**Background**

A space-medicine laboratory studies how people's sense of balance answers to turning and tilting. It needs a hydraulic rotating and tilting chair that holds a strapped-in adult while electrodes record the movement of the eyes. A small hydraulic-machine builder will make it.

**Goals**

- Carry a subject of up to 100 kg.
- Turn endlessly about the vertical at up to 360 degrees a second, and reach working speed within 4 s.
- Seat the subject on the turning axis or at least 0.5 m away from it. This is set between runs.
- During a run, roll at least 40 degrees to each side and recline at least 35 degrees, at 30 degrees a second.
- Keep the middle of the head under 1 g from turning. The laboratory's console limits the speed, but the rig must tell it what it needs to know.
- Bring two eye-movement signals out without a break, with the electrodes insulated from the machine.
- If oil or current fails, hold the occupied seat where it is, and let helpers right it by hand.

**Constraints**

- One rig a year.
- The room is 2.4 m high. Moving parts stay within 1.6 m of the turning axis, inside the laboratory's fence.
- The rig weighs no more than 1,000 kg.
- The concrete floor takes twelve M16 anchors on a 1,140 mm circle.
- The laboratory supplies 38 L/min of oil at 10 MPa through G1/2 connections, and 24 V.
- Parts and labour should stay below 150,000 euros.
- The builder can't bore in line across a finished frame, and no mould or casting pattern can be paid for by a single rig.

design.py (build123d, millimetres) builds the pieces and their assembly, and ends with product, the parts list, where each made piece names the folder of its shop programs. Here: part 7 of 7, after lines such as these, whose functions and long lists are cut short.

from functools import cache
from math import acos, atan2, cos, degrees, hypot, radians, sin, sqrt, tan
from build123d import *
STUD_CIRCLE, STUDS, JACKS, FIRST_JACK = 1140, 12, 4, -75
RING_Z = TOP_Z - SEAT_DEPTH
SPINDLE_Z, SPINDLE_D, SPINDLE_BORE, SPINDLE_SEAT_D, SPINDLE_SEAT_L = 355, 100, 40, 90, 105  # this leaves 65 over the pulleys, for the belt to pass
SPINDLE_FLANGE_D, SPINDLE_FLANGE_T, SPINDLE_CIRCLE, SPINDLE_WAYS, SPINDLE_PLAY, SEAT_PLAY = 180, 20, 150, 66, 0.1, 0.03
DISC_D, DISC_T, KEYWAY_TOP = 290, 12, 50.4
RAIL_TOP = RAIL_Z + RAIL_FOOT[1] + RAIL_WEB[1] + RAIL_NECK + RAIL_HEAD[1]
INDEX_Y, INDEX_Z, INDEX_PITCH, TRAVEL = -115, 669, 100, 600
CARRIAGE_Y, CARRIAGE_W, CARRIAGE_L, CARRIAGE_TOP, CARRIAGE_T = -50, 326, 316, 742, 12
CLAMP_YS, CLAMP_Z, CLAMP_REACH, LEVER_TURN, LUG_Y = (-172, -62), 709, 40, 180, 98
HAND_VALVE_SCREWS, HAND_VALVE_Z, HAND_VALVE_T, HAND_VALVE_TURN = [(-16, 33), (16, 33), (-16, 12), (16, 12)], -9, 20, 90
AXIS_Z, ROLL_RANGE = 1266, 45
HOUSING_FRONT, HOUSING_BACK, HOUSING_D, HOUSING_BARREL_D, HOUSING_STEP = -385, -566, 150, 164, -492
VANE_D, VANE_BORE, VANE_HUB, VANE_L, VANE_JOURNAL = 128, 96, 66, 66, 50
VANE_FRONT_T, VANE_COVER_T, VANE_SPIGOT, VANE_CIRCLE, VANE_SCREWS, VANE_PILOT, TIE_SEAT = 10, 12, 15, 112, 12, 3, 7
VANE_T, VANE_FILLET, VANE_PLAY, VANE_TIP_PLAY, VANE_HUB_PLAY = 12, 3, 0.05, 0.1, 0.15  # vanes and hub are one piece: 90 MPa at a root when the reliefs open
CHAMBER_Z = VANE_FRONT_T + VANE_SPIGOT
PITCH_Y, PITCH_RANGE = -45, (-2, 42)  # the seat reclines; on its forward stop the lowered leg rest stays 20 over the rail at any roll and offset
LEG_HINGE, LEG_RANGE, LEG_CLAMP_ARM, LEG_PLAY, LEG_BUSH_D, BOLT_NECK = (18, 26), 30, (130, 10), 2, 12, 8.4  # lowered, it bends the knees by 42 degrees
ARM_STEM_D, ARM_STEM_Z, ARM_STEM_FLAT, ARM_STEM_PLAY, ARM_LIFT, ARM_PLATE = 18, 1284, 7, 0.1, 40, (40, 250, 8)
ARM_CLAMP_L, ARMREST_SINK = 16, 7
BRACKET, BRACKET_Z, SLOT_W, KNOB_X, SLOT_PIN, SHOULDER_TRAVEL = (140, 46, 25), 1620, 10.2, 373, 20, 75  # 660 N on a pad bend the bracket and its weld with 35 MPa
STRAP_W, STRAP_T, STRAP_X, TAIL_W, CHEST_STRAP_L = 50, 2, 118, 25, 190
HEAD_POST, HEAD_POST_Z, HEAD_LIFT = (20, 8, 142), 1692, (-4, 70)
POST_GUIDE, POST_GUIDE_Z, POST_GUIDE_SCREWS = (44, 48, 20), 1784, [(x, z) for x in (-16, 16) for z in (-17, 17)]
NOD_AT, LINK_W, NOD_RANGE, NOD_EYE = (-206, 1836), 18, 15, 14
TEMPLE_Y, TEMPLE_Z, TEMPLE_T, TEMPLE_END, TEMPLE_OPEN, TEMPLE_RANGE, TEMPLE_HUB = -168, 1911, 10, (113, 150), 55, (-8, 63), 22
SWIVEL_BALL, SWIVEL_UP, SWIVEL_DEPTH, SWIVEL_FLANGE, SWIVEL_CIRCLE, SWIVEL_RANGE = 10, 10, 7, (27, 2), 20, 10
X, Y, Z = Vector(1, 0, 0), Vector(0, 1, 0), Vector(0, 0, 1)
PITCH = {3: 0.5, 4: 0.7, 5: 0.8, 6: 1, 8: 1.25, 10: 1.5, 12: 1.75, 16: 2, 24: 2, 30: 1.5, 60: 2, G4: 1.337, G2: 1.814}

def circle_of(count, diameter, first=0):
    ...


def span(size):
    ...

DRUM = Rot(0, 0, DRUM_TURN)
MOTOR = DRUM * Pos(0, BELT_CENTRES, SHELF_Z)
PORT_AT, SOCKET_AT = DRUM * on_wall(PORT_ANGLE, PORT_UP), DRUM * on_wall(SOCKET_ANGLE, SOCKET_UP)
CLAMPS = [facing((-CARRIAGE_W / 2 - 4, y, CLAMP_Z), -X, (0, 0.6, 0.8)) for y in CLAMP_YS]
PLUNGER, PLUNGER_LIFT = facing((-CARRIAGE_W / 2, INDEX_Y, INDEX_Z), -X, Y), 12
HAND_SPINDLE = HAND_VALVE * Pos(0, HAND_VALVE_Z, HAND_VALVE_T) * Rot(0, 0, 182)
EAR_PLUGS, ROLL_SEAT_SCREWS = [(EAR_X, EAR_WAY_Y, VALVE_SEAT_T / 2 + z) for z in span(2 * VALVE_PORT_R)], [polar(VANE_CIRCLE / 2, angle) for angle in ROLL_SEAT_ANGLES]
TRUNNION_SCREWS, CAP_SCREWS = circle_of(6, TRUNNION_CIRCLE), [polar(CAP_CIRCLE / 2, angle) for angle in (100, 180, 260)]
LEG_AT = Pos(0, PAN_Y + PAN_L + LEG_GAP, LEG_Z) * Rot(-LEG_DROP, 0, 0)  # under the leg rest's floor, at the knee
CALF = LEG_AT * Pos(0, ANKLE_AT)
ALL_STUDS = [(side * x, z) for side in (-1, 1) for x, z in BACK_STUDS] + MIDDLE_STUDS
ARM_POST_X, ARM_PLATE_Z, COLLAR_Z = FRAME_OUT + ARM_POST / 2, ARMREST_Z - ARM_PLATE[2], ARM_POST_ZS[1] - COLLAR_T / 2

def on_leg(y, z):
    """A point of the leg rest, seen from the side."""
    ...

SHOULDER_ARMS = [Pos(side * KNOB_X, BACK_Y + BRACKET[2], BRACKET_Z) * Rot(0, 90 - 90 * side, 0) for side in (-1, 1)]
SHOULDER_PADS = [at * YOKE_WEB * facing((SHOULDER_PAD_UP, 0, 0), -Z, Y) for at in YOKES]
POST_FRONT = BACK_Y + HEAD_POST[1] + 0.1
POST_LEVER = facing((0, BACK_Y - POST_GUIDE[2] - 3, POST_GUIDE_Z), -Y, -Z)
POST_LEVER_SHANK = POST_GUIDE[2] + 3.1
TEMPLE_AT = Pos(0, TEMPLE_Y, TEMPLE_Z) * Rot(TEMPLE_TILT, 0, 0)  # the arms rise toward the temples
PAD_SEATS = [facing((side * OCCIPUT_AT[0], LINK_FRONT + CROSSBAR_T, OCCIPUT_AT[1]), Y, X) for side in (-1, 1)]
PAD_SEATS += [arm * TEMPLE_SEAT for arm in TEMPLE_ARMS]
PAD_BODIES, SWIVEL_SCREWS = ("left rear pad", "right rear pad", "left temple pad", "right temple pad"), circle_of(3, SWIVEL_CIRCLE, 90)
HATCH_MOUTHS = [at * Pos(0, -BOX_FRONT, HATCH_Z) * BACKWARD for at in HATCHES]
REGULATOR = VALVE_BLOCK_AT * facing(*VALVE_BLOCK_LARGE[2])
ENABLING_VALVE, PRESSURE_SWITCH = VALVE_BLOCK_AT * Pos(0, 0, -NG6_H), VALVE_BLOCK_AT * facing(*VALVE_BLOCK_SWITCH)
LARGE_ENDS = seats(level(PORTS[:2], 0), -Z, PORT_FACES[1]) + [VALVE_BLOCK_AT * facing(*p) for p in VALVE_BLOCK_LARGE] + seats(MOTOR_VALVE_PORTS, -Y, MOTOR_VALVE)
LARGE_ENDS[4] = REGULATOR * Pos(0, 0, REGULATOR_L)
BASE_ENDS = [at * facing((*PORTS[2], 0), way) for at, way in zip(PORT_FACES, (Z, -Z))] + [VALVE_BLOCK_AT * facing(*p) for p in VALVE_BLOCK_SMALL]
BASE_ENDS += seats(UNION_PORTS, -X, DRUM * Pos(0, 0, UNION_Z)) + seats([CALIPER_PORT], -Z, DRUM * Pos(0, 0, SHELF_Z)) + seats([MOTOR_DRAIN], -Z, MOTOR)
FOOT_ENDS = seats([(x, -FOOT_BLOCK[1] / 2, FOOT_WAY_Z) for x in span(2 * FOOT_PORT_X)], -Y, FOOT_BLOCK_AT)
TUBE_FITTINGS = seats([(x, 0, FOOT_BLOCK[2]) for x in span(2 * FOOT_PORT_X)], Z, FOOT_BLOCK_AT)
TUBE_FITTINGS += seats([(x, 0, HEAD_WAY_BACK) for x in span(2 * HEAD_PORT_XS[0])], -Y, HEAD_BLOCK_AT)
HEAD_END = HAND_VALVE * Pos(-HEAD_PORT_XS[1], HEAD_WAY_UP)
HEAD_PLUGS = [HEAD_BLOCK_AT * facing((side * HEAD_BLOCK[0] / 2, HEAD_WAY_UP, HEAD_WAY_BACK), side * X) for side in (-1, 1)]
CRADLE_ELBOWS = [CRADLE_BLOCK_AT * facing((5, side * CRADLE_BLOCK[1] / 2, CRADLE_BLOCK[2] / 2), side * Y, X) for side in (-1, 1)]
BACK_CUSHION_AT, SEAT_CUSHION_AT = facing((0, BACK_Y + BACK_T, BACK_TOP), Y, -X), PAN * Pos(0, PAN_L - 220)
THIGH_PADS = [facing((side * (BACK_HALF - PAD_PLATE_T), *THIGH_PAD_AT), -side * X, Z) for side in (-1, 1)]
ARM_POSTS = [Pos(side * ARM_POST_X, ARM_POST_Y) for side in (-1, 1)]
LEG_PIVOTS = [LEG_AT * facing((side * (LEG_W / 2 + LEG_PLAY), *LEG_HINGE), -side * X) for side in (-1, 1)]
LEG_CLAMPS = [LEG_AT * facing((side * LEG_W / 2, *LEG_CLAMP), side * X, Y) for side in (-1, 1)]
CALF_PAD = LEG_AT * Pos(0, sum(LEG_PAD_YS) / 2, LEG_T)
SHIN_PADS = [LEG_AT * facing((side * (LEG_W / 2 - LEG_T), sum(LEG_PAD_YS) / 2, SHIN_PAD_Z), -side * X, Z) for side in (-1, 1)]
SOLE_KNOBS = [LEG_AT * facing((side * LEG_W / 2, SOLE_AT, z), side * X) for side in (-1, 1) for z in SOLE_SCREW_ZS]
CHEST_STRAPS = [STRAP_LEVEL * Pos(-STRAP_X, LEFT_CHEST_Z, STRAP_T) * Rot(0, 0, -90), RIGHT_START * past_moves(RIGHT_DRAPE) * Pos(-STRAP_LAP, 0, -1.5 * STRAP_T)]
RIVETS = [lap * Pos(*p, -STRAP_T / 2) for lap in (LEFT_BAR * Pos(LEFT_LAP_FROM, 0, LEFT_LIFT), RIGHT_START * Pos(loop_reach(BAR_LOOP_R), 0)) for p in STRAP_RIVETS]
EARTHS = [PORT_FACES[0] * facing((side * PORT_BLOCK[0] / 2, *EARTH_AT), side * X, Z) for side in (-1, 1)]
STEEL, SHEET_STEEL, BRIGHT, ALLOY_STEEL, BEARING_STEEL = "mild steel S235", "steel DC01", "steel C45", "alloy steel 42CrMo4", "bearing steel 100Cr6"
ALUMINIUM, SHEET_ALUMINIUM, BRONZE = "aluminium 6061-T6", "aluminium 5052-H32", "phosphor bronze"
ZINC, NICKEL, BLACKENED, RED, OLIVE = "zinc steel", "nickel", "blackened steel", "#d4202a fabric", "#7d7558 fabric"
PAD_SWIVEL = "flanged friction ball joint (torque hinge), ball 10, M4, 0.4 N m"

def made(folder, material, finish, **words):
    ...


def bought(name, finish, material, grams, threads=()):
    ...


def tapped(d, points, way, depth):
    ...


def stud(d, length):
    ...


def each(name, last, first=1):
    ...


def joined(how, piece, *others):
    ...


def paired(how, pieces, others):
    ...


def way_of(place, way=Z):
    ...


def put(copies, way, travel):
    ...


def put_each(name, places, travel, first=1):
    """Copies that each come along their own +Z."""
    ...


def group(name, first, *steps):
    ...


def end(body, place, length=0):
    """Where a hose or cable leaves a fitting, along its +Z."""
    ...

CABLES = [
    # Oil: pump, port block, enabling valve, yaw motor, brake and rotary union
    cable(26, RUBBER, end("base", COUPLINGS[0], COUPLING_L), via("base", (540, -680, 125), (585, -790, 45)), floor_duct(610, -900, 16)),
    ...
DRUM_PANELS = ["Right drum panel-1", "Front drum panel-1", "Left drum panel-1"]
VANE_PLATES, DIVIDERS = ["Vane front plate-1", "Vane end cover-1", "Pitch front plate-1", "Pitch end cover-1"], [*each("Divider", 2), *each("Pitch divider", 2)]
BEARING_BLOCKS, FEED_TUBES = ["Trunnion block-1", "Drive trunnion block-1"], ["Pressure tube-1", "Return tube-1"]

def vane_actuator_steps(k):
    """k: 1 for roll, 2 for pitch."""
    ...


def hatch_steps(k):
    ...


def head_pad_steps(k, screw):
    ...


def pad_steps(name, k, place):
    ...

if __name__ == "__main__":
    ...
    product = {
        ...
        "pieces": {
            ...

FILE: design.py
            "Post collar screw": bought("knurled steel clamp screw M8 x 16 with hexagon socket", "chrome", STEEL, 30, stud(8, ARM_CLAMP_L)),
            "Armrest stem": made("armrest_stem", STEEL, NICKEL),
            "Armrest plate": made("armrest_plate", STEEL, NICKEL),
            "Thigh plate": made("thigh_plate", SHEET_ALUMINIUM, "aluminium"),
            "Thigh plate screw": {"bought": "ISO4762 M6x50", "finish": "chrome"},
            "Thigh foam": made("thigh_foam", "foam", "#e2cf8e foam"),
            "Thigh cover": made("thigh_cover", "fabric", RED),
            "Stop button": bought("emergency stop button in its box, latching, 2 NC, 24 V 3 A", "#d8362a plastic", "ABS", 60),
            "Stop button screw": {"bought": "ISO4762 M5x10"},
            "Electrode box": made("electrode_box", ALUMINIUM, "aluminium"),
            "Box screw": {"bought": "ISO4762 M4x35"},
            "Grommet": bought("grommet 11 x 8", "black rubber", "rubber NBR", 1),
            "Amplifier board": made("amplifier_board", "FR4", "green"),
            "Amplifier converter": bought("encapsulated converter for circuit boards, 24 V 0.1 A, giving 12 V", "black paint", "aluminium", 15),
            "Board spacer": bought("spacer 6 x 3.2 x 6", "white plastic", "PA6", 0.2),
            "Board screw": {"bought": "ISO4762 M3x16"},
            "Shoulder arm": made("shoulder_arm", ALUMINIUM, "aluminium"),
            "Shoulder dowel": {"bought": "ISO2338 10x20"},
            "Shoulder knob": bought("knurled steel clamp screw M10 x 35 with hexagon socket", BLACKENED, STEEL, 75, stud(10, 35)),
            "Shoulder post": made("shoulder_post", ALUMINIUM, "aluminium"),
            "Post set screw": {"bought": "ISO4026 M6x8"},
            "Pad yoke": made("pad_yoke", SHEET_ALUMINIUM, "aluminium"),
            "Yoke screw": {"bought": "ISO7380 M6x12"},
            "Shoulder plate": made("shoulder_plate", SHEET_ALUMINIUM, "aluminium"),
            "Shoulder plate screw": {"bought": "ISO7380 M5x10"},
            "Shoulder foam": made("shoulder_foam", "foam", "#e2cf8e foam"),
            "Shoulder cover": made("shoulder_cover", "fabric", RED),
            "Left strap": made("left_strap", "fabric", OLIVE),
            "Right strap": made("right_strap", "fabric", OLIVE),
            "Strap rivet": bought("screw rivet post 4 x 4, M3", "chrome", "brass", 0.7, tapped(3, [(0, 0, 2 * STRAP_T)], -Z, 2 * STRAP_T)),
            "Strap screw": bought("rivet screw M3 x 3.5", "chrome", "brass", 1, stud(3, 3.5)),
            "Chest strap": made("chest_strap", "fabric", OLIVE),
            "Left tail": made("left_tail", "fabric", OLIVE),
            "Right tail": made("right_tail", "fabric", OLIVE),
            "Strap tongue": bought("slotted harness tongue, 25 mm, 5 kN", "#77745e paint", STEEL, 24),
            "Strap buckle": bought("webbing clip slide, 50 mm", "#77745e paint", STEEL, 45),
            "Lap belt": made("lap_belt", "fabric", OLIVE),
            "Lap adjuster": bought("webbing clip adjuster, 50 mm", "brass", "brass", 30),
            "Lap tongue": bought("slotted harness tongue, 50 mm, 10 kN", "chrome", STEEL, 33),
            "Long lap belt": made("long_lap_belt", "fabric", OLIVE),
            "Lap buckle": bought("four-point quick-release harness buckle, 50 mm, 10 kN", "chrome", "aluminium", 220),
            "Belt anchor": bought("harness end fitting for an M10 bolt, 50 mm, 15 kN", ZINC, ALLOY_STEEL, 54),
            "Lap belt washer": {"bought": "ISO7089 M10"},
            "Lap belt bolt": {"bought": "ISO4017 M10x25"},
            "Post guide": made("post_guide", STEEL, NICKEL),
            "Post stop pin": {"bought": "ISO2338 4x16"},
            "Post guide screw": {"bought": "ISO4762 M5x25"},
            "Post lever": bought("clamp lever M8 with long grip", "chrome", STEEL, 70, stud(8, POST_LEVER_SHANK)),
            "Post lever grip": bought("clamp lever M8 with long grip", "black plastic", "bakelite", 40),
            "Head post": made("head_post", BRIGHT, NICKEL),
            "Post knuckle": made("post_knuckle", ALUMINIUM, "aluminium"),
            "Knuckle screw": {"bought": "ISO4762 M5x16"},
            "Nod pin": {"bought": "ISO2338 5x40"},
            "Nod lever": bought("clamp lever M8 x 42 with ball knob", "chrome", STEEL, 45, stud(8, 42)),
            "Nod lever ball": bought("clamp lever M8 x 42 with ball knob", "black plastic", "bakelite", 5),
            "Head link": made("head_link", ALUMINIUM, "aluminium"),
            "Crossbar": made("crossbar", STEEL, NICKEL),
            "Crossbar screw": {"bought": "ISO4762 M4x12"},
            "Temple stop pin": {"bought": "ISO2338 5x35"},
            "Temple washer": made("temple_washer", STEEL, NICKEL),
            "Temple thrust bearing": bought("needle thrust bearing AXK 0821 with two AS washers", "steel", BEARING_STEEL, 7),
            "Temple lever": bought("long clamp lever M8 x 42 with ball knob", "chrome", STEEL, 54, stud(8, 42)),
            "Temple lever ball": bought("long clamp lever M8 x 42 with ball knob", "black plastic", "bakelite", 5),

            "Temple arm": made("temple_arm", ALUMINIUM, "aluminium"),
            "Pad ball": bought(PAD_SWIVEL, "chrome", ALLOY_STEEL, 6, tapped(4, [(0, 0, 0)], Z, 11)),
            "Pad socket": bought(PAD_SWIVEL, "chrome", STEEL, 12),
            "Pad socket screw": {"bought": "ISO7380 M3x5", "finish": "chrome"},
            "Head pad plate": made("head_pad_plate", SHEET_ALUMINIUM, "aluminium"),
            "Head foam": made("head_foam", "foam", "#e2cf8e foam"),
            "Head cover": made("head_cover", "fabric", RED),
            "Occiput pad screw": {"bought": "ISO7380 M4x16"},
            "Temple pad screw": {"bought": "ISO7380 M4x20"},
        },
        "bodies": {
            "base": ["Floor flange-1"],
            "table": ["Main bearing inner ring-1", *each("Inner ring screw", 24), "Hub plate-1", "Spindle-1", *each("Spindle screw", 8), "Encoder rotor-1",
                "Encoder set screw-1", "Spindle key-1", "Spindle pulley-1", "Spindle bush-1", "Brake disc-1", *each("Disc set screw", 2), "Union rotor-1", *each("Spindle O-ring", 2), *each("Union screw", 4),
                "Slip ring rotor-1", "Oil slinger-1", "Deck-1", "Rim-1", *each("Rim screw", 4), *each("Deck sheet", 2), "Bed plate-1", *each("Rail foot", 2), *each("Rail web", 2),
                *each("Rail head", 2), *each("Cross member", 5), *each("Stop block", 2), *each("Buffer", 2), *each("Rail screw", 12), "End plate-1", "End tab-1",
                "Tab screw-1", *each("End plate screw", 3), *each("Guide bar", 4), *each("Guide screw", 8), *each("Guide knob", 4), *each("Eye bar", 2),
                *each("Lifting eye", 2), *each("Eye screw", 4), "Rail block-1", *each("Rail block screw", 2), *each("Rail hose end", 2), *each("Spindle elbow", 2),
                *each("Rail elbow", 2), *each("Tray standoff", 4), "Hose tray-1", *each("Tray screw", 4),
                "Switch bracket-1", "Centre switch-1", *each("Switch nut", 2), *each("Guide stop screw", 4)],
            "motor shaft": ["Yaw motor shaft-1", "Motor key-1", "Motor pulley-1", "Motor bush-1", "Tachometer rotor-1", "Tachometer rotor screw-1"],
            "carriage": ["Carriage plate-1", "Left cheek-1", "Right cheek-1", "Plunger boss-1", "Stop lug-1", *each("Slide", 2), *each("Gib", 2), *each("Slide screw", 8),
                *each("Slide liner", 2), *each("Liner screw", 6), "Carriage handle-1", *each("Carriage handle screw", 2), *each("Foot hose end", 2), "Hose saddle-1", *each("Saddle screw", 2), "Lock valve-1", "Bonding screw-1", *each("Blanking screw", 2),
                *each("Hub seal", 2), *each("Hub square ring", 2), *each("Rotor bush", 2), "Roll brake shelf-1", "Roll brake-1", *each("Tilt brake bolt", 2), "Brake elbow-1", "Brake hose end-1",
                "Index plunger-1", "Pedestal foot-1", *each("Foot bolt", 4), *each("Foot dowel", 2), *each("Lower post", 2), *each("Upper post", 2),
                *each("Post cap", 2), "Rear web-1", "Front web-1", "Spine-1", "Spine cap-1", "Ledge-1", "Manifold pad-1", "Roll housing-1", "Junction box-1",
                *each("Junction box screw", 2), "Foot manifold-1", *each("Foot manifold screw", 2), "Head manifold-1", *each("Head manifold screw", 2),
                *each("Tube fitting", 4), *each("Riser tube", 2), *each("Feed fitting", 4), *FEED_TUBES, *each("Manifold plug", 2), "Pedestal hose end-1", "Pedestal elbow-1", "Bypass valve-1",
                *each("Bypass valve screw", 4), "Grease nipple-1", "Roll seal-1", *each("Roll bearing cup", 2), "Vane front plate-1", "Vane barrel-1",
                "Vane end cover-1", *each("Divider", 2), *each("Divider seal", 2), *each("Divider dowel", 4), *each("Barrel O-ring", 4), *each("Journal O-ring", 2),
                *each("Feed O-ring", 2), *each("Tie screw", 12), "Roll valve seat-1", *each("Valve seat screw", 4), *each("End face screw", len(ROLL_SEAT_SCREWS)), *each("Cross way plug", 2), "Restrictor plate-1",
                *each("Port O-ring", 4), "Servo valve-1", *each("Servo valve screw", 4), "Angle sensor-1", *each("Sensor screw", 3)],
            "rear clamp": ["Rail clamp lever-1", "Rail clamp ball-1"],
            "front clamp": ["Rail clamp lever-2", "Rail clamp ball-2"],
            "index pin": ["Index pin-1"],
            "bypass lever": ["Bypass lever-1"],
            "cradle": ["Roll shaft-1", *each("Roll flange screw", 6), *each("Roll bearing cone", 2), "Locknut-1", "Pitch front plate-1", "Vane barrel-2", "Pitch end cover-1",
                "Vane rotor-1", *each("Pitch divider", 2), *each("Vane seal", 2), *each("Divider seal", 4, 3), *each("Divider dowel", 8, 5),
                "Roll brake sector-1", *each("Sector screw", 6), *each("Barrel O-ring", 8, 5), *each("Journal O-ring", 4, 3), *each("Feed O-ring", 4, 3), *each("Tie screw", 24, 13),
                "Pitch valve seat-1", *each("Valve seat screw", 8, 5), "Valve tee-1", "Valve elbow-1", "Restrictor plate-2", *each("Port O-ring", 8, 5), "Servo valve-2",
                *each("Servo valve screw", 8, 5), "Angle sensor-2", "Angle sensor shaft-1", *each("Sensor screw", 6, 4), "Cradle beam-1", "Cradle hoop-1", "Hoop peg-1",
                *each("Cradle brace", 2), *each("Cradle upright", 2), "Cradle hub-1", *each("Arm spacer", 2), "Trunnion block-1", "Drive trunnion block-1",
                *each("Pitch bearing outer ring", 2), "Trunnion cap-1", *each("Trunnion cap screw", len(CAP_SCREWS)), "Cradle manifold-1", *each("Cradle manifold screw", 2),
                *each("Cradle hose end", 2), *each("Cradle elbow", 2), "Lock valve-2", "Bonding screw-2", *each("Blanking screw", 4, 3), *each("Hub seal", 4, 3), *each("Hub square ring", 4, 3), *each("Rotor bush", 4, 3), *each("Upright pad", 2),
                *each("Trunnion block screw", 6), *each("Trunnion block dowel", 4), "Pitch brake-1", *each("Tilt brake bolt", 4, 3), "Brake elbow-2"],
            "seat": ["Vane rotor-2", *each("Vane seal", 4, 3), "Angle sensor shaft-2", *each("Pitch bearing inner ring", 2),
                "Idle trunnion-1", "Drive trunnion-1", *each("Trunnion screw", 12), *each("Trunnion dowel", 8), *each("Trunnion spacer", 2), *each("Side frame", 2), *each("Frame screw", 12),
                "Back plate-1", *each("Slotted bracket", 2), "Seat pan-1", *each("Leg pivot bush", 2), *each("Leg pivot washer", 2), *each("Leg pivot screw", 2),
                "Back cloth-1", *each("Cloth washer", len(ALL_STUDS)), *each("Cloth screw", len(ALL_STUDS)), "Back foam-1",
                "Back cover-1", "Seat foam-1", "Seat cover-1", *each("Strap bridge", 2), *each("Bridge bar", 2), *each("Top screw", 6),
                "Electrode box-1", *each("Box screw", 4), *each("Grommet", 2), "Amplifier board-1", "Amplifier converter-1",
                *each("Board spacer", 4), *each("Board screw", 4), "Left strap-1", "Right strap-1", *each("Strap rivet", 6), *each("Strap screw", 6),
                *each("Chest strap", 2), "Left tail-1", "Right tail-1", *each("Strap buckle", 4), "Lap belt-1", "Long lap belt-1", "Lap buckle-1",
                *each("Strap tongue", 2), "Lap adjuster-1", "Lap tongue-1", *each("Belt anchor", 2), *each("Lap belt washer", 2), *each("Lap belt bolt", 2),
                *each("Quadrant post", 2), "Pitch brake quadrant-1", *each("Quadrant screw", 2), *each("Leg bracket", 2), *each("Leg bracket screw", 6),
                *each("Armrest disc", 2), *each("Armrest disc screw", 2), *each("Thigh plate", 2), *each("Thigh plate screw", 4),
                *each("Armrest post", 2), *each("Armrest post screw", 4), *each("Post collar", 2), *each("Post collar screw", 2), *each("Thigh foam", 2), *each("Thigh cover", 2), "Post guide-1", "Post stop pin-1", *each("Post guide screw", 4)],
            "left armrest": ["Armrest stem-1", "Armrest plate-1", "Armrest-1", *each("Armrest screw", 2), "Armrest stud-1"],
            "right armrest": ["Armrest stem-2", "Armrest plate-2", "Armrest-2", *each("Armrest screw", 4, 3), "Armrest stud-2", "Stop button-1", *each("Stop button screw", 2)],
            "leg rest": ["Leg rest-1", *each("Leg clamp bolt", 2), *each("Leg clamp washer", 2), *each("Leg clamp knob", 2), "Calf foam-1", "Calf cover-1", *each("Shin foam", 2), *each("Shin cover", 2),
                "Sole plate-1", *each("Sole knob", 4), "Ankle strap-1", "Ankle buckle-1", *each("Ankle strap washer", 2), *each("Ankle strap screw", 2), *each("Ankle strap nut", 2)],
            "left shoulder": ["Shoulder arm-1", "Shoulder dowel-1", "Shoulder knob-1", "Shoulder post-1", "Post set screw-1", "Pad yoke-1", *each("Yoke screw", 2),
                "Shoulder plate-1", *each("Shoulder plate screw", 2), "Shoulder foam-1", "Shoulder cover-1"],
            "right shoulder": ["Shoulder arm-2", "Shoulder dowel-2", "Shoulder knob-2", "Shoulder post-2", "Post set screw-2", "Pad yoke-2", *each("Yoke screw", 4, 3),
                "Shoulder plate-2", *each("Shoulder plate screw", 4, 3), "Shoulder foam-2", "Shoulder cover-2"],
            "post lever": ["Post lever-1", "Post lever grip-1"],
            "head post": ["Head post-1", "Post knuckle-1", *each("Knuckle screw", 2), "Nod pin-1", "Nod lever-1", "Nod lever ball-1"],
            "head link": ["Head link-1", "Crossbar-1", *each("Crossbar screw", 2), "Temple stop pin-1", *each("Temple washer", 2), "Temple thrust bearing-1", "Temple lever-1", "Temple lever ball-1",
                *each("Pad ball", 2), *each("Occiput pad screw", 2)],
            "left temple": ["Temple arm-1", "Pad ball-3", "Temple pad screw-1"],
            "right temple": ["Temple arm-2", "Pad ball-4", "Temple pad screw-2"],
            **{name: [f"Pad socket-{k}", *each("Pad socket screw", 3 * k, 3 * k - 2), f"Head pad plate-{k}", f"Head foam-{k}", f"Head cover-{k}"] for k, name in enumerate(PAD_BODIES, 1)},
        },
        "joins": [
            *joined("weld", "Foot ring-1", "Floor flange-1", *DRUM_PANELS), *joined("weld", "Bearing plate-1", *DRUM_PANELS, *each("Rib", 6)),
            *joined("weld", DRUM_PANELS[0], DRUM_PANELS[1], "Port block-1", *each("Hatch cheek", 3, 2), *each("Hatch roof", 2), *each("Hatch sill", 2), "Rib-1", "Rib-6"),
            *joined("weld", DRUM_PANELS[1], DRUM_PANELS[2], *each("Hatch cheek", 5, 4), *each("Hatch roof", 3, 2), *each("Hatch sill", 3, 2), *each("Rib", 3, 2)),
            *joined("weld", DRUM_PANELS[2], DRUM_PANELS[0], "Socket pad-1", "Hatch cheek-1", "Hatch cheek-6", "Hatch roof-1", "Hatch roof-3", "Hatch sill-1", "Hatch sill-3", *each("Rib", 5, 4)),
            *[[f"Hatch {board}-{(k + 1) // 2}", f"Hatch cheek-{k}", "weld"] for board in ("roof", "sill") for k in range(1, 7)],
            *paired("weld", each("Hatch lug", 12), [name for k in (1, 2, 3) for name in (*each("Hatch cheek", 2 * k, 2 * k - 1), f"Hatch sill-{k}", f"Hatch roof-{k}")]),
            *paired("weld", each("Hatch panel", 3), each("Hatch frame", 3)),
            *paired("weld", each("Rail foot", 2), each("Rail web", 2)), *paired("weld", each("Rail head", 2), each("Rail web", 2)),
            *joined("weld", "Rail web-1", *each("Cross member", 5)), *joined("weld", "Rail web-2", *each("Cross member", 5)),
            *paired("weld", each("Stop block", 2), each("Cross member", 5, 4)), ["Switch bracket-1", "Cross member-5", "weld"], *joined("weld", "Motor plate-1", *each("Jack lug", 2)),
            ["Spindle bush-1", "Spindle-1", "clamp"], ["Motor bush-1", "Yaw motor shaft-1", "clamp"],
            *joined("weld", "Carriage plate-1", "Left cheek-1", "Right cheek-1", "Stop lug-1"), ["Plunger boss-1", "Left cheek-1", "weld"], *joined("press", "Carriage plate-1", *each("Foot dowel", 2)),
            *joined("weld", "Pedestal foot-1", *each("Lower post", 2), "Rear web-1", "Front web-1", "Spine-1", "Ledge-1"),
            *paired("weld", each("Lower post", 2), each("Upper post", 2)), *paired("weld", each("Post cap", 2), each("Upper post", 2)),
            *joined("weld", "Rear web-1", *each("Lower post", 2), *each("Upper post", 2), "Roll housing-1", "Manifold pad-1"),
            *joined("weld", "Front web-1", *each("Lower post", 2), *each("Upper post", 2), "Roll housing-1", "Spine-1", "Roll brake shelf-1"), ["Spine cap-1", "Spine-1", "weld"],
            *paired("crimp", each("Tube fitting", 4), 2 * each("Riser tube", 2)), *paired("crimp", each("Feed fitting", 4), 2 * FEED_TUBES),
            *joined("press", "Roll housing-1", "Roll seal-1", *each("Roll bearing cup", 2)), ["Roll bearing cone-1", "Roll shaft-1", "press"],
            *paired("press", each("Divider dowel", 8), [name for name in DIVIDERS for _ in range(2)]), *paired("press", each("Rotor bush", 4), VANE_PLATES),
            *joined("weld", "Cradle beam-1", "Cradle hoop-1", *each("Cradle brace", 2), *each("Upright pad", 2), "Cradle hub-1", *each("Arm spacer", 2)),
            *joined("weld", "Cradle hoop-1", "Hoop peg-1", *each("Cradle brace", 2), *each("Cradle upright", 2)), *paired("weld", each("Upright pad", 2), each("Cradle upright", 2)),
            *paired("press", each("Pitch bearing outer ring", 2), BEARING_BLOCKS), *paired("press", each("Trunnion block dowel", 4), sorted(2 * each("Arm spacer", 2))),
            *joined("weld", "Back plate-1", *each("Slotted bracket", 2)), *paired("press", each("Trunnion dowel", 8), sorted(4 * each("Side frame", 2))),
            *paired("glue", ["Back cover-1", "Seat cover-1", *each("Shoulder cover", 2), *each("Head cover", 4)], ["Back foam-1", "Seat foam-1", *each("Shoulder foam", 2), *each("Head foam", 4)]),
            *paired("glue", ["Back cover-1", "Seat cover-1", *each("Shoulder cover", 2), *each("Head cover", 4)], ["Back plate-1", "Seat pan-1", *each("Shoulder plate", 2), *each("Head pad plate", 4)]),
            *paired("weld", each("Post collar", 2) + each("Armrest plate", 2), each("Armrest post", 2) + each("Armrest stem", 2)), *paired("press", each("Bridge bar", 2), each("Strap bridge", 2)),
            *paired("glue", 2 * each("Thigh cover", 2), [*each("Thigh foam", 2), *each("Thigh plate", 2)]),
            *paired("glue", 2 * ["Calf cover-1", *each("Shin cover", 2)], ["Calf foam-1", *each("Shin foam", 2), *3 * ["Leg rest-1"]]),
            *paired("press", each("Shoulder dowel", 2), each("Shoulder arm", 2)), ["Post stop pin-1", "Post guide-1", "press"], ["Nod pin-1", "Post knuckle-1", "press"], ["Temple stop pin-1", "Head link-1", "press"],
            *joined("sew", "Chest strap-1", "Left strap-1", "Left tail-1"), *joined("sew", "Chest strap-2", "Right strap-1", "Right tail-1"),
            *paired("press", [*each("Rail clamp ball", 2), "Post lever grip-1", "Nod lever ball-1", "Temple lever ball-1"], [*each("Rail clamp lever", 2), "Post lever-1", "Nod lever-1", "Temple lever-1"]),
            *paired("clamp", each("Strap buckle", 4), sorted(2 * each("Chest strap", 2))), ["Lap belt-1", "Lap adjuster-1", "clamp"], ["Amplifier converter-1", "Amplifier board-1", "glue"],
            # Each of these straps goes through its fitting's eye and round its bar, and is sewn back on itself into a closed loop
            *paired("tie", ["Left strap-1", "Right strap-1", "Left tail-1", "Right tail-1"], each("Bridge bar", 2) + each("Strap tongue", 2)),
            *joined("tie", "Lap belt-1", "Belt anchor-1", "Lap tongue-1"), *joined("tie", "Long lap belt-1", "Belt anchor-2", "Lap buckle-1"), ["Ankle strap-1", "Ankle buckle-1", "tie"],
        ],
        "joints": [
            {"name": "yaw", "type": "hinge", "on": "base", "moves": "table", "at": [0, 0, RING_Z], "axis": list(Z)},
            {"name": "yaw motor", "type": "hinge", "on": "base", "moves": "motor shaft", "at": list(MOTOR.position), "axis": list(Z)},
            {"name": "offset", "type": "slide", "on": "table", "moves": "carriage", "at": [0, CARRIAGE_Y, RAIL_TOP], "axis": list(-Y), "range": [0, TRAVEL],
             "after": {"rear clamp": LEVER_TURN, "front clamp": LEVER_TURN, "index pin": PLUNGER_LIFT}, "holds_by": ["Rail clamp lever-1", "Rail head-1"]},
            *[{"name": name, "type": "screw", "on": "carriage", "moves": name, "at": list(at.position), "axis": list(-X), "pitch": PITCH[10], "range": [0, 360 * 21 / PITCH[10]], "comes_out": True}
              for name, at in zip(("rear clamp", "front clamp"), CLAMPS)],
            {"name": "index pin", "type": "slide", "on": "carriage", "moves": "index pin", "at": list(PLUNGER.position), "axis": list(-X), "range": [0, PLUNGER_LIFT],
             "holds_by": ["Index plunger-1", "Index pin-1"]},
            {"name": "bypass", "type": "hinge", "on": "carriage", "moves": "bypass lever", "at": list(HAND_SPINDLE.position), "axis": list(-Y), "range": [0, HAND_VALVE_TURN],
             "holds_by": ["Bypass valve-1", "Bypass lever-1"]},
            {"name": "roll", "type": "hinge", "on": "carriage", "moves": "cradle", "at": [0, HOUSING_FRONT, AXIS_Z], "axis": list(Y), "range": [-ROLL_RANGE, ROLL_RANGE]},
            {"name": "pitch", "type": "hinge", "on": "cradle", "moves": "seat", "at": [0, PITCH_Y, AXIS_Z], "axis": list(X), "range": list(PITCH_RANGE)},
            {"name": "leg rest", "type": "hinge", "on": "seat", "moves": "leg rest", "at": [0, *on_leg(*LEG_HINGE)], "axis": list(-X), "range": [0, LEG_RANGE], "holds_by": ["Leg clamp knob-1", "Leg bracket-1"]},
            *[{"name": name, "type": "slide", "on": "seat", "moves": name, "at": list(at.position), "axis": list(way_of(at, -X)), "range": [0, SHOULDER_TRAVEL],
               "holds_by": [f"Shoulder knob-{k}", f"Slotted bracket-{3 - k}"]} for k, name, at in zip((1, 2), ("left shoulder", "right shoulder"), SHOULDER_ARMS)],
            *[{"name": name, "type": "slide", "on": "seat", "moves": name, "at": list(at.position + Z * COLLAR_Z), "axis": list(Z), "range": [0, ARM_LIFT],
               "holds_by": [f"Post collar screw-{k}", f"Armrest stem-{k}"]} for k, name, at in zip((1, 2), ("left armrest", "right armrest"), ARM_POSTS)],
            {"name": "post lever", "type": "screw", "on": "seat", "moves": "post lever", "at": list(POST_LEVER.position), "axis": list(-Y), "pitch": PITCH[8], "range": [0, 360 * 22 / PITCH[8]], "comes_out": True},
            {"name": "head height", "type": "slide", "on": "seat", "moves": "head post", "at": [0, POST_FRONT, POST_GUIDE_Z], "axis": list(Z), "range": list(HEAD_LIFT),
             "after": {"post lever": LEVER_TURN}, "holds_by": ["Post lever-1", "Head post-1"]},
            {"name": "nod", "type": "hinge", "on": "head post", "moves": "head link", "at": [0, *NOD_AT], "axis": list(X), "range": [-NOD_RANGE, NOD_RANGE], "holds_by": ["Post knuckle-1", "Head link-1"]},
            *[{"name": name, "type": "hinge", "on": "head link", "moves": name, "at": [0, TEMPLE_Y, TEMPLE_Z], "axis": list(way_of(TEMPLE_AT)), "range": list(TEMPLE_RANGE), "holds_by": [f"Temple arm-{k}", against]}
              for k, name, against in ((1, "left temple", "Temple washer-2"), (2, "right temple", "Temple washer-1"))],
            *[{"name": name, "type": "ball", "on": on, "moves": name, "at": list((at * Pos(0, 0, SWIVEL_UP)).position), "axis": list(way_of(at)), "range": [-SWIVEL_RANGE, SWIVEL_RANGE],
               "holds_by": [f"Pad ball-{k}", f"Pad socket-{k}"]} for k, (name, on, at) in enumerate(zip(PAD_BODIES, ("head link", "head link", "left temple", "right temple"), PAD_SEATS), 1)],
        ],
        "stops": [{"joint": joint, "at": at, "between": [a, b]} for joint, ends, a, others in [
            ("offset", (0, TRAVEL), "Stop lug-1", ("Buffer-2", "Buffer-1")),
            ("index pin", (0, PLUNGER_LIFT), "Index pin-1", ["Index plunger-1"] * 2),
            ("bypass", (0, HAND_VALVE_TURN), "Bypass lever-1", ["Bypass valve-1"] * 2),
            ("leg rest", (0, LEG_RANGE), "Leg bracket-1", ["Leg clamp bolt-1"] * 2),
            ("left shoulder", (0, SHOULDER_TRAVEL), "Slotted bracket-2", ("Shoulder knob-1", "Shoulder dowel-1")),
            ("right shoulder", (0, SHOULDER_TRAVEL), "Slotted bracket-1", ("Shoulder knob-2", "Shoulder dowel-2")),
            ("left armrest", (0, ARM_LIFT), "Armrest stem-1", ["Post collar screw-1"] * 2),
            ("right armrest", (0, ARM_LIFT), "Armrest stem-2", ["Post collar screw-2"] * 2),
            ("head height", HEAD_LIFT[:1], "Post knuckle-1", ["Post guide-1"]),
            ("head height", HEAD_LIFT[1:], "Head post-1", ["Post stop pin-1"]),
            ("nod", (-NOD_RANGE, NOD_RANGE), "Head link-1", ["Nod pin-1"] * 2),
            ("left temple", TEMPLE_RANGE, "Temple arm-1", ["Temple stop pin-1"] * 2),
            ("right temple", TEMPLE_RANGE, "Temple arm-2", ["Temple stop pin-1"] * 2),
        ] for at, b in zip(ends, others)],
        "couples": [{"follows": "yaw motor", "drive": "yaw", "between": ["Motor pulley-1", "Spindle pulley-1"], "belt": "Belt-1"}],
        # The occupied seat is top-heavy. Each tilt axis has a spring-applied brake, and a lock valve behind it; both shut as the supply falls, and each has a hand release to right the seat.
        # One degree past each end of roll and pitch the vanes meet the dividers, metal on metal and cushioned by oil.
        "drives": [
            {"joint": "yaw", "by": ["Yaw motor-1", "Yaw motor shaft-1"], "rated": 400, "peak": 450, "speed": 360, "brake": True},
            {"joint": "roll", "by": ["Vane barrel-1", "Vane rotor-1"], "rated": 650, "peak": 720, "speed": 30, "brake": True},
            {"joint": "pitch", "by": ["Vane barrel-2", "Vane rotor-2"], "rated": 650, "peak": 720, "speed": 30, "brake": True},
        ],
        "tools": [{"on": "Seat pan-1", "at": [0, 160, 1390], "payload_kg": 100}],
        # The rig stands inside a fence of 2 m radius or more; pump, console and fence are the site's. Oil: 10 MPa, 38 L/min, through both enabling valves in series to the servo valves, lock valves and all three brakes.
        # 24 V, fused at 4 A in the console. A two-channel safety controller there feeds one enabling valve from each channel (1.2 A each), the servo amplifiers and the pump's contactor.
        # Each channel runs through one contact of the console's stop button, the gate's guard-locking switch, the pendant and the subject's stop button (own cable, ways apart in the slip ring), and is watched for shorts.
        # The pendant is for setting up; its 6 m lead lets a helper take it out of the fence for a run. The gate unlocks only at standstill, and the reset button is outside the fence.
        # The controller also drops if the switch of the index pin or of the bypass valve opens, the yaw encoder passes the limit for the present tilt and offset, an angle sensor's two channels differ or leave the range,
        # or an angle sensor reads past its range. It resets only if both spool switches read shut and the pressure switch reads under 1 MPa, so one stuck valve is found at the next stop.
        # The limits in degrees a second: 360 centred and within 8 degrees of upright in both roll and recline, 200 centred at any tilt, 150 off centre.
        # Console servo amplifiers, 40 mA each: yaw valve by the base plug; roll and pitch valves by the base plug, slip ring and junction box.
        # 24 V, 0.3 A: yaw encoder, both angle sensors, the centre, index pin, bypass, spool and pressure switches. The tachometer feeds the yaw amplifier's speed input.
        # 24 V, 0.1 A: amplifier board, by the seat cable, which also takes its two outputs back; a converter on the board makes its 12 V, and the board's own barrier insulates the electrodes.
        "cables": CABLES,
        # Every screw on what turns or tilts, the slip ring's stub and the sensors' shafts are set with thread lock.
        "order": [
            {"put": ["Floor flange-1"]}, put("Foot ring-1", Z, 60), *[put(panel, Z, 600) for panel in DRUM_PANELS], put("Bearing plate-1", Z, 60), put(each("Rib", 6), -Z, 600),
            *[put(f"Hatch {board}-{n}", way_of(HATCH_MOUTHS[k]), 250) for k in range(3) for board, n in
              (("cheek", 2 * k + 1), ("cheek", 2 * k + 2), ("roof", k + 1), ("sill", k + 1), *[("lug", 4 * k + n) for n in range(1, 5)])],
            put("Port block-1", way_of(PORT_AT), 250), put("Socket pad-1", way_of(SOCKET_AT), 250),
            put(["Main bearing outer ring-1", "Main bearing inner ring-1"], Z, 60), put(each("Outer ring screw", 24), Z, 80),
            group("spindle", "Hub plate-1", put("Spindle-1", -Z, 80), put(each("Spindle screw", 8), -Z, 220)), put("@spindle", Z, 250),
            put(each("Shelf post", 8), -Z, 600), put(each("Post top screw", 8), Z, 120), put("Torque post stud-1", Z, 60), put("Torque post-1", -Z, 600),
            group("rail", each("Cross member", 5), put("Rail web-1", -X, 60), put("Rail web-2", X, 60), put(each("Rail foot", 2), -Z, 60), put(each("Rail head", 2), Z, 60), put([*each("Stop block", 2), "Switch bracket-1"], Z, 60)),
            group("table", "Deck-1", put("Rim-1", Z, 130), put(each("Rim screw", 4), Z, 30), put(each("Deck sheet", 2), Z, 30), put("Bed plate-1", Z, 30), put("@rail", Z, 60), put(each("Rail screw", 12), -Z, 150),
                  put(each("Guide bar", 4), Z, 120), put(each("Guide screw", 8), Z, 120), put([*each("Guide knob", 4), *each("Guide stop screw", 4)], Z, 120), put(each("Eye bar", 2), Z, 120), put(each("Lifting eye", 2), Z, 120), put(each("Eye screw", 4), -Z, 150)),
            put("@table", Z, 150), put(each("Inner ring screw", 24), -Z, 650),
            group("encoder", ["Encoder stator-1", "Encoder rotor-1"], put("Encoder set screw-1", X, 50)), put("@encoder", -Z, 600), put("Encoder tether-1", -Z, 600), put([*each("Tether screw", 2), "Tether pin-1"], -Z, 600),
            {"put": ["Spindle key-1"], "path": [[0, 20, 0], [0, 0, -600]]}, put(["Spindle pulley-1", "Spindle bush-1"], -Z, 600),
            group("brake disc", "Brake disc-1", put("Disc set screw-1", -X, 30), put("Disc set screw-2", -Y, 30)), put("@brake disc", -Z, 600),
            put(each("Spindle O-ring", 2), -Z, 600),  # grease holds them in their glands
            group("union", ["Union rotor-1", "Union housing-1"], put(each("Base hose end", 7, 6), way_of(DRUM, -X), 40)), put("@union", -Z, 600), put(each("Union screw", 4), -Z, 600),
            group("motor", ["Yaw motor-1", "Yaw motor shaft-1"], group("motor plate", "Motor plate-1", put(each("Jack lug", 2), Z, 30), put(each("Jack nut", 2), way_of(DRUM, Y), 130), put(each("Jack screw", 2), way_of(DRUM, Y), 180)),
                  put("@motor plate", Z, 130), put(each("Motor screw", 4), Z, 130), put("Motor key-1", way_of(DRUM, Y), 160), put(["Motor pulley-1", "Motor bush-1"], Z, 100),
                  put(["Tachometer-1", "Tachometer rotor-1"], -Z, 40), put(["Tachometer rotor screw-1", *each("Tachometer screw", 3)], -Z, 90)),
            # A worn belt is changed through the hatches with the motor in place: caliper, torque post, the union's hoses and the slip ring's plug come off, and it drops over the disc and the slip ring
            put("@motor", -Z, 600), {"put": ["Belt-1"], "in_place": "wound"},
            group("brake", "Brake plate-1", put("Brake caliper-1", -Z, 70), put(each("Caliper screw", 2), -Z, 60)),
            {"put": ["@brake"], "path": [list(way_of(DRUM, -32 * Y)), [0, 0, -600]]}, put(each("Shelf washer", 8), -Z, 600), put(each("Shelf screw", 8), -Z, 600),
            group("yaw valve", "Yaw servo valve-1", put(each("Large hose end", 8, 7), -Z, 40)),
            {"put": ["@yaw valve"], "path": [list(way_of(DRUM, 5 * X)), [0, 0, -600]]},
            *[{"put": [name], "path": [list(way_of(DRUM, 85 * X)), [0, 0, -600]]} for name in each("Yaw valve screw", 4)],
            group("valve block", "Valve block-1", put("Flow regulator-1", way_of(REGULATOR), 40), put("Pressure switch-1", way_of(PRESSURE_SWITCH), 40), *put_each("Large hose end", LARGE_ENDS[2:6], 40, 3), *put_each("Base hose end", BASE_ENDS[2:5], 40, 3)),
            put("@valve block", -Z, 600), put(each("Valve block screw", 2), -Z, 600), put("Second enabling valve-1", -Z, 600), put("Enabling valve-1", -Z, 600), put(each("Enabling valve screw", 4), -Z, 600),
            put("Torque arm-1", -Z, 600), group("slip ring", ["Slip ring stator-1", "Slip ring rotor-1"], put("Oil slinger-1", Z, 50), put(each("Slip ring spacer", 4), Z, 30)),
            put("@slip ring", -Z, 600), put(each("Slip ring screw", 4), -Z, 600),
            *put_each("Large hose end", LARGE_ENDS[:2], 40), *put_each("Base hose end", BASE_ENDS[:2], 40), put(each("Base hose end", 9, 8), -Z, 600), put(each("Supply coupling", 2), way_of(PORT_AT), 150),
            *put_each("Earth lug", EARTHS, 20), *put_each("Earth screw", EARTHS, 20),
            put(["Socket-1", "Plug-1"], way_of(SOCKET_AT), 150), put(each("Socket screw", 4), way_of(SOCKET_AT), 150),
            # So far the base stands on trestles. It is then lowered over the tray and on to the studs, which are bonded into the floor
            put("Drip tray-1", -Z, 60), put(each("Anchor stud", 12), -Z, 220),
            *[{"put": [f"{name}-{k}"], "path": [[0, 0, 55], list(way_of(DRUM, Vector(*p)))]} for name, places in
              (("Levelling bolt", circle_of(JACKS, 400, FIRST_JACK)), ("Anchor washer", circle_of(STUDS, 400)), ("Anchor nut", circle_of(STUDS, 400))) for k, p in enumerate(places, 1)],
            put(each("Spindle elbow", 2), Z, 120),
            group("rail block", "Rail block-1", put(each("Rail hose end", 2), Y, 40), put(each("Rail elbow", 2), Z, 40)), put("@rail block", Z, 120), put(each("Rail block screw", 2), Z, 120),
            put(each("Tray standoff", 4), Z, 120), put("Hose tray-1", Z, 60), put(each("Tray screw", 4), Z, 60),
            put("Centre switch-1", X, 70), put("Switch nut-1", -X, 22), put("Switch nut-2", X, 50), put("Buffer-1", Y, 40), put("Buffer-2", -Y, 40), put("End plate-1", -Y, 30), put("End tab-1", -Y, 30), put(["Tab screw-1", *each("End plate screw", 3)], -Y, 40),
            group("carriage", "Carriage plate-1", put(["Left cheek-1", "Right cheek-1", "Stop lug-1"], -Z, 40), put("Plunger boss-1", X, 30), put(each("Foot dowel", 2), Z, 40), put(each("Slide", 2), Y, 340),
                  put(each("Slide liner", 2), -Z, 90), put(each("Liner screw", 6), -Z, 90), put("Hose saddle-1", -Z, 90), put(each("Saddle screw", 2), -Z, 90), put("Carriage handle-1", X, 30), put(each("Carriage handle screw", 2), X, 70)),
            put("@carriage", Z, 120), put(each("Gib", 2), Y, 700), put(each("Slide screw", 8), Z, 80),
            *[put([f"Rail clamp lever-{k}", f"Rail clamp ball-{k}"], -X, 60) for k in (1, 2)], put(["Index plunger-1", "Index pin-1"], -X, 60),
            group("pedestal", "Pedestal foot-1", put(each("Lower post", 2), Z, 60), put(each("Upper post", 2), Z, 60), put(each("Post cap", 2), Z, 30), put(["Rear web-1", "Front web-1"], Z, 560),
                  put("Roll housing-1", -Y, 200), put("Spine-1", Y, 260), put("Spine cap-1", Y, 60), put("Ledge-1", -Y, 300), put("Manifold pad-1", -Y, 150), put("Roll brake shelf-1", Y, 150)),
            put("@pedestal", Z, 60), put(each("Foot bolt", 4), Z, 60), put("Junction box-1", Z, 60), put(each("Junction box screw", 2), Z, 60),
            group("head manifold", "Head manifold-1", *put_each("Tube fitting", TUBE_FITTINGS[2:], 40, 3), *put_each("Manifold plug", HEAD_PLUGS, 30), put("Feed fitting-1", -Y, 40), put("Pedestal hose end-1", -Y, 40),
                  put(["Bypass valve-1", "Bypass lever-1"], -Y, 60), put(each("Bypass valve screw", 4), -Y, 60)),
            group("oil lines", "Foot manifold-1", put(each("Foot hose end", 2), -Y, 40), put("Brake elbow-1", Y, 40), put(each("Tube fitting", 2), Z, 40), put(each("Riser tube", 2), Z, 40), put("@head manifold", Z, 40)),
            # The elbow swings over the next port as it is screwed in, so that port gets its fitting afterwards
            put("@oil lines", -Y, 400), put(each("Head manifold screw", 2), -Y, 120), put("Pedestal elbow-1", -Y, 120), put("Feed fitting-2", -Y, 120),
            {"put": each("Foot manifold screw", 2), "path": [[0, 0, 58], [0, -500, 0]]},
            put(["Roll bearing cup-1", "Roll bearing cone-1"], Y, 60), put("Roll seal-1", Y, 60), put("Grease nipple-1", -X, 30),
            # The shaft goes in with only its brake sector, and is drawn into the front cone against a tube held from behind
            group("roll shaft", "Roll shaft-1", put("Roll brake sector-1", -Y, 220), put(each("Sector screw", 6), -Y, 220)),
            put("@roll shaft", Y, 360), put(["Roll bearing cup-2", "Roll bearing cone-2"], -Y, 200), put("Locknut-1", -Y, 200),
            group("roll brake", "Roll brake-1", put("Brake hose end-1", X, 40)), put("@roll brake", X, 220),
            *[{"put": [f"Tilt brake bolt-{k}"], "path": [[0, 0, 25.5], [x, 0, 0]]} for k, x in enumerate(span(300), 1)],
            *[group(f"trunnion block {k}", BEARING_BLOCKS[k - 1], put([f"Pitch bearing outer ring-{k}", f"Pitch bearing inner ring-{k}"], way, 40)) for k, way in ((1, X), (2, -X))],
            group("cradle", "Cradle beam-1", put("Cradle hoop-1", -Z, 40), put("Hoop peg-1", -Z, 30), put(each("Upright pad", 2), -Y, 60), put(each("Cradle upright", 2), -Y, 120), put(each("Cradle brace", 2), Y, 200), put("Cradle hub-1", -Y, 40),
                  put(each("Arm spacer", 2), Z, 100), *[step for k, way in ((1, X), (2, -X)) for step in (
                      put(f"@trunnion block {k}", Z, 150), put(each("Trunnion block screw", 3 * k, 3 * k - 2), way, 80), put(each("Trunnion block dowel", 2 * k, 2 * k - 1), way, 80))],
                  group("pitch brake", "Pitch brake-1", put("Brake elbow-2", Z, 40)), put("@pitch brake", Y, 60), put(each("Tilt brake bolt", 4, 3), Y, 100),
                  {"put": ["Trunnion cap-1"], "path": [[-6, 0, 0], [0, 0, 150]]}, put(each("Trunnion cap screw", len(CAP_SCREWS)), -X, 60)),
            put("@cradle", Y, 60), put(each("Roll flange screw", 6), Y, 80),
            *vane_actuator_steps(1),
            group("cradle manifold", "Cradle manifold-1", put(each("Cradle hose end", 2), X, 40), *put_each("Cradle elbow", CRADLE_ELBOWS, 40)),
            put("@cradle manifold", -Y, 100), put(each("Cradle manifold screw", 2), -Y, 100),
            group("seat", "Back plate-1", put("Slotted bracket-1", X, 30), put("Slotted bracket-2", -X, 30), put("Seat pan-1", Y, 30), put("Side frame-1", -X, 30), put("Side frame-2", X, 30),
                  put(each("Frame screw", 6), -X, 60), put(each("Frame screw", 12, 7), X, 60), put(each("Leg bracket", 2), -Z, 30), put(each("Leg bracket screw", 6), Z, 60),
                  put("Back cloth-1", -Y, 30), put(each("Cloth washer", len(ALL_STUDS)), -Y, 30), put(each("Cloth screw", len(ALL_STUDS)), -Y, 40),
                  put(each("Board spacer", 4), -Z, 40), group("amplifier", "Amplifier board-1", put("Amplifier converter-1", -Z, 30)), put("@amplifier", -Z, 40), put(each("Board screw", 4), -Z, 40),
                  group("electrode box", "Electrode box-1", {"put": each("Grommet", 2), "in_place": "opened"}), put("@electrode box", -Z, 60), put(each("Box screw", 4), -Z, 60)),
            put("@seat", Y, 400), put(each("Trunnion spacer", 2), Z, 650),
            put("Idle trunnion-1", X, 80), put(each("Trunnion screw", 6), X, 50), put(each("Trunnion dowel", 4), X, 50),
            put("Drive trunnion-1", -X, 200), put(each("Trunnion screw", 12, 7), -X, 50), put(each("Trunnion dowel", 8, 5), -X, 50),
            put(each("Quadrant post", 2), X, 200), put("Pitch brake quadrant-1", Y, 400), put(each("Quadrant screw", 2), X, 100),
            *vane_actuator_steps(2),
            group("lap belt", ["Belt anchor-1", "Lap adjuster-1", "Lap tongue-1"], {"put": ["Lap belt-1"], "in_place": "threaded"}),
            put("@lap belt", Y, 480), put("Lap belt washer-1", X, 60), put("Lap belt bolt-1", X, 60),
            *pad_steps("Back", 1, BACK_CUSHION_AT),
            group("long lap belt", ["Belt anchor-2", "Lap buckle-1"], {"put": ["Long lap belt-1"], "in_place": "threaded"}),
            put("@long lap belt", Y, 120), put("Lap belt washer-2", -X, 60), put("Lap belt bolt-2", -X, 60),
            group("Seat pad 1", "Seat foam-1", {"put": ["Seat cover-1"], "in_place": "opened"}), put("@Seat pad 1", Y, 480),
            *[step for k, out in ((1, -X), (2, X)) for step in (
                group(f"armrest post {k}", f"Armrest post-{k}", put(f"Post collar-{k}", Z, 30)), put(f"@armrest post {k}", out, 40), put(each("Armrest post screw", 2 * k, 2 * k - 1), out, 60),
                group(f"thigh {k}", f"Thigh plate-{k}", *pad_steps("Thigh", k, THIGH_PADS[k - 1])), put(f"@thigh {k}", -out, 60), put(each("Thigh plate screw", 2 * k, 2 * k - 1), out, 60),
                put(f"Armrest disc-{k}", out, 30), put(f"Armrest disc screw-{k}", out, 60),
                group(f"armrest {k}", f"Armrest stem-{k}", put(f"Armrest plate-{k}", Z, 30), put(f"Armrest-{k}", Z, 40), put(each("Armrest screw", 2 * k, 2 * k - 1), Z, 60), put(f"Armrest stud-{k}", out, 30),
                      *[put("Stop button-1", -Z, 60), put(each("Stop button screw", 2), -Z, 60)] * (k == 2)),
                put(f"@armrest {k}", Z, 120), put(f"Post collar screw-{k}", -Y, 20))],

            put("Leg rest-1", way_of(LEG_AT, Y), 200), *put_each("Leg pivot bush", LEG_PIVOTS, 30), *put_each("Leg pivot washer", LEG_PIVOTS, 30), *put_each("Leg pivot screw", LEG_PIVOTS, 60),
            put(each("Leg clamp washer", 2), way_of(LEG_AT), 90), put("Leg clamp bolt-1", X, 60), put("Leg clamp bolt-2", -X, 60), *put_each("Leg clamp knob", LEG_CLAMPS, 40),
            *pad_steps("Shin", 1, SHIN_PADS[0]), *pad_steps("Shin", 2, SHIN_PADS[1]), *pad_steps("Calf", 1, CALF_PAD),
            group("ankle strap", "Ankle buckle-1", {"put": ["Ankle strap-1"], "in_place": "threaded"}), put("@ankle strap", way_of(LEG_AT, Y), 230), put(each("Ankle strap screw", 2), way_of(CALF), 40),
            put(each("Ankle strap washer", 2), -way_of(CALF), 30), put(each("Ankle strap nut", 2), -way_of(CALF), 30), put("Sole plate-1", way_of(LEG_AT), 100), *put_each("Sole knob", SOLE_KNOBS, 40),
            *[step for k, out in ((1, -X), (2, X)) for step in (
                group(f"shoulder {k}", f"Shoulder plate-{k}", put(f"Shoulder foam-{k}", way_of(SHOULDER_PADS[k - 1]), 30), {"put": [f"Shoulder cover-{k}"], "in_place": "opened"},
                      put(f"Pad yoke-{k}", out, 30), put(each("Shoulder plate screw", 2 * k, 2 * k - 1), -way_of(SHOULDER_PADS[k - 1]), 80),
                      group(f"shoulder arm {k}", f"Shoulder arm-{k}", put(f"Shoulder dowel-{k}", -Y, 30), put(f"Shoulder post-{k}", Z, 90), put(f"Post set screw-{k}", Y, 30)),
                      put(f"@shoulder arm {k}", out, 80), put(f"Yoke screw-{2 * k - 1}", -Z, 30), put(f"Yoke screw-{2 * k}", Z, 30)),
                {"put": [f"@shoulder {k}"], "path": [[0, 12, 0], list(out * 200)]}, put(f"Shoulder knob-{k}", -Y, 60))],
            *[step for k, side, at in zip((1, 2), ("Left", "Right"), CHEST_STRAPS) for step in (
                group(f"tail {k}", f"Strap tongue-{k}", {"put": [f"{side} tail-1"], "in_place": "threaded"}),
                group(f"chest strap {k}", f"Chest strap-{k}", put(f"Strap buckle-{2 * k - 1}", way_of(at, -X), 100), put(f"Strap buckle-{2 * k}", way_of(at, X), 70), put(f"@tail {k}", way_of(at, X), 60)),
                group(f"harness {k}", [f"Strap bridge-{k}", *each("Strap rivet", 3 * k, 3 * k - 2)], put(f"Bridge bar-{k}", X, 80), {"put": [f"{side} strap-1"], "in_place": "threaded"},
                      put(each("Strap screw", 3 * k, 3 * k - 2), way_of(RIVETS[3 * k - 1]), 20), put(f"@chest strap {k}", way_of(at, X), 100)),
                {"put": [f"@harness {k}"], "path": [[[0, -20, 20], [0, -200, 0]], [[0, 0, 8], [0, -250, 0]]][k - 1]})],
            put(each("Top screw", 6), Z, 40),
            group("head clamp", "Head post-1", put("Post knuckle-1", -Y, 30), put(each("Knuckle screw", 2), Y, 30), put("Head link-1", Z, 60), put("Nod pin-1", X, 60), put(["Nod lever-1", "Nod lever ball-1"], X, 80),
                  put("Crossbar-1", Y, 30), put(each("Crossbar screw", 2), Y, 30), put("Temple stop pin-1", way_of(TEMPLE_AT), 40),
                  *head_pad_steps(1, "Occiput pad screw-1"), *head_pad_steps(2, "Occiput pad screw-2"),
                  *[step for k in (2, 1) for step in (
                      group(f"temple {k}", f"Temple arm-{k}", *head_pad_steps(k + 2, f"Temple pad screw-{k}")),
                      put(f"@temple {k}", way_of(TEMPLE_AT), 120), put(f"Temple washer-{3 - k}", way_of(TEMPLE_AT), 60))],
                  put("Temple thrust bearing-1", way_of(TEMPLE_AT), 60), put(["Temple lever-1", "Temple lever ball-1"], way_of(TEMPLE_AT), 80)),
            put("@head clamp", Z, 200), group("post guide", "Post guide-1", put("Post stop pin-1", Y, 30)), put("@post guide", -Y, 30), put(each("Post guide screw", 4), -Y, 50),
            put(["Post lever-1", "Post lever grip-1"], -Y, 60),
            *hatch_steps(1), *hatch_steps(2), *hatch_steps(3),
            put(["Stop pendant-1", "Stop mushroom-1"], Z, 100),
        ],
        "show": [
            {"move": {"leg rest": LEG_RANGE}, "seconds": 0.4},
            {"move": {"roll": 30}, "seconds": 1}, {"move": {"roll": -6, "pitch": 30}, "seconds": 1.2}, {"move": {"roll": 0, "pitch": 0}, "seconds": 1},
            {"move": {"rear clamp": LEVER_TURN, "front clamp": LEVER_TURN, "index pin": PLUNGER_LIFT}, "seconds": 0.3}, {"move": {"offset": 3 * INDEX_PITCH}, "seconds": 0.8},
            {"move": {"rear clamp": 0, "front clamp": 0, "index pin": 0}, "seconds": 0.3}, {"move": {"yaw": 360}, "seconds": 2.4, "steady": True},
        ],
        "carries": [{"on": ["Seat pan-1"], "newtons": 1000}],
        "tolerances": {
            "together": [["Carriage plate", "Pedestal foot"], ["Trunnion block", "Arm spacer"], ["Drive trunnion block", "Arm spacer"], ["Drive trunnion", "Side frame"], ["Idle trunnion", "Side frame"]],
            # These four lengths set the rotor's end play: 0.1, and never under 0.02
            "Vane barrel": {"general": "ISO 2768-mK", "datums": [[0, VANE_BORE / 2 + 2, 0], [0, VANE_BORE / 2, VANE_SPIGOT]],
                            "features": [{"at": [0, VANE_BORE / 2 + 2, VANE_L + 2 * VANE_SPIGOT], "place": 0.036}, {"at": [0, VANE_BORE / 2, VANE_L / 2], "size": "H7", "ra": 0.4}]},
            "Vane rotor": {"general": "ISO 2768-mK", "datums": [[0, VANE_HUB / 2 - 2, CHAMBER_Z + VANE_PLAY], [0, VANE_HUB / 2, CHAMBER_Z + VANE_L / 2], [VANE_BORE / 2 - 6, VANE_T / 2, CHAMBER_Z + VANE_L / 2]],
                           "features": [{"at": [0, VANE_HUB / 2 - 2, CHAMBER_Z + VANE_L - VANE_PLAY], "place": 0.016, "ra": 0.4}]},
            **{name: {"general": "ISO 2768-mK", "datums": [[0, VANE_D / 2 - 2, flange]], "features": [{"at": [0, VANE_BORE / 2 - 2, flange + VANE_SPIGOT], "place": 0.014, "ra": 0.4}]}
               for name, flange in (("Vane front plate", VANE_FRONT_T), ("Vane end cover", VANE_COVER_T), ("Pitch front plate", VANE_FRONT_T), ("Pitch end cover", VANE_COVER_T))},
            "Spindle": {"general": "ISO 2768-mK", "features": [{"at": [0, -(SPINDLE_SEAT_D - SEAT_PLAY) / 2, SPINDLE_SEAT_L / 2], "size": "h7"}]},
            "Brake disc": {"general": "ISO 2768-mK", "features": [{"at": [-SPINDLE_SEAT_D / 2, 0, DISC_T / 2], "size": "H7"}]},
        },
        "stands": False,
        "mounted": ["Floor flange-1", *each("Anchor stud", 12), "Drip tray-1"],  # the tray only lies on the floor, inside the flange
        "spec": {"grams": 883_000, "volts": 24, "mates": [["Port block-1", "G1/2"], ["Floor flange-1", f"PCD {STUD_CIRCLE}"]],
                 "flows": [{"of": "oil", "bar": 100, "in": list(end("carriage", FOOT_ENDS[0], 48)[1]), "out": list(end("carriage", HEAD_END, 48)[1]), "bore": 6}]},
    }
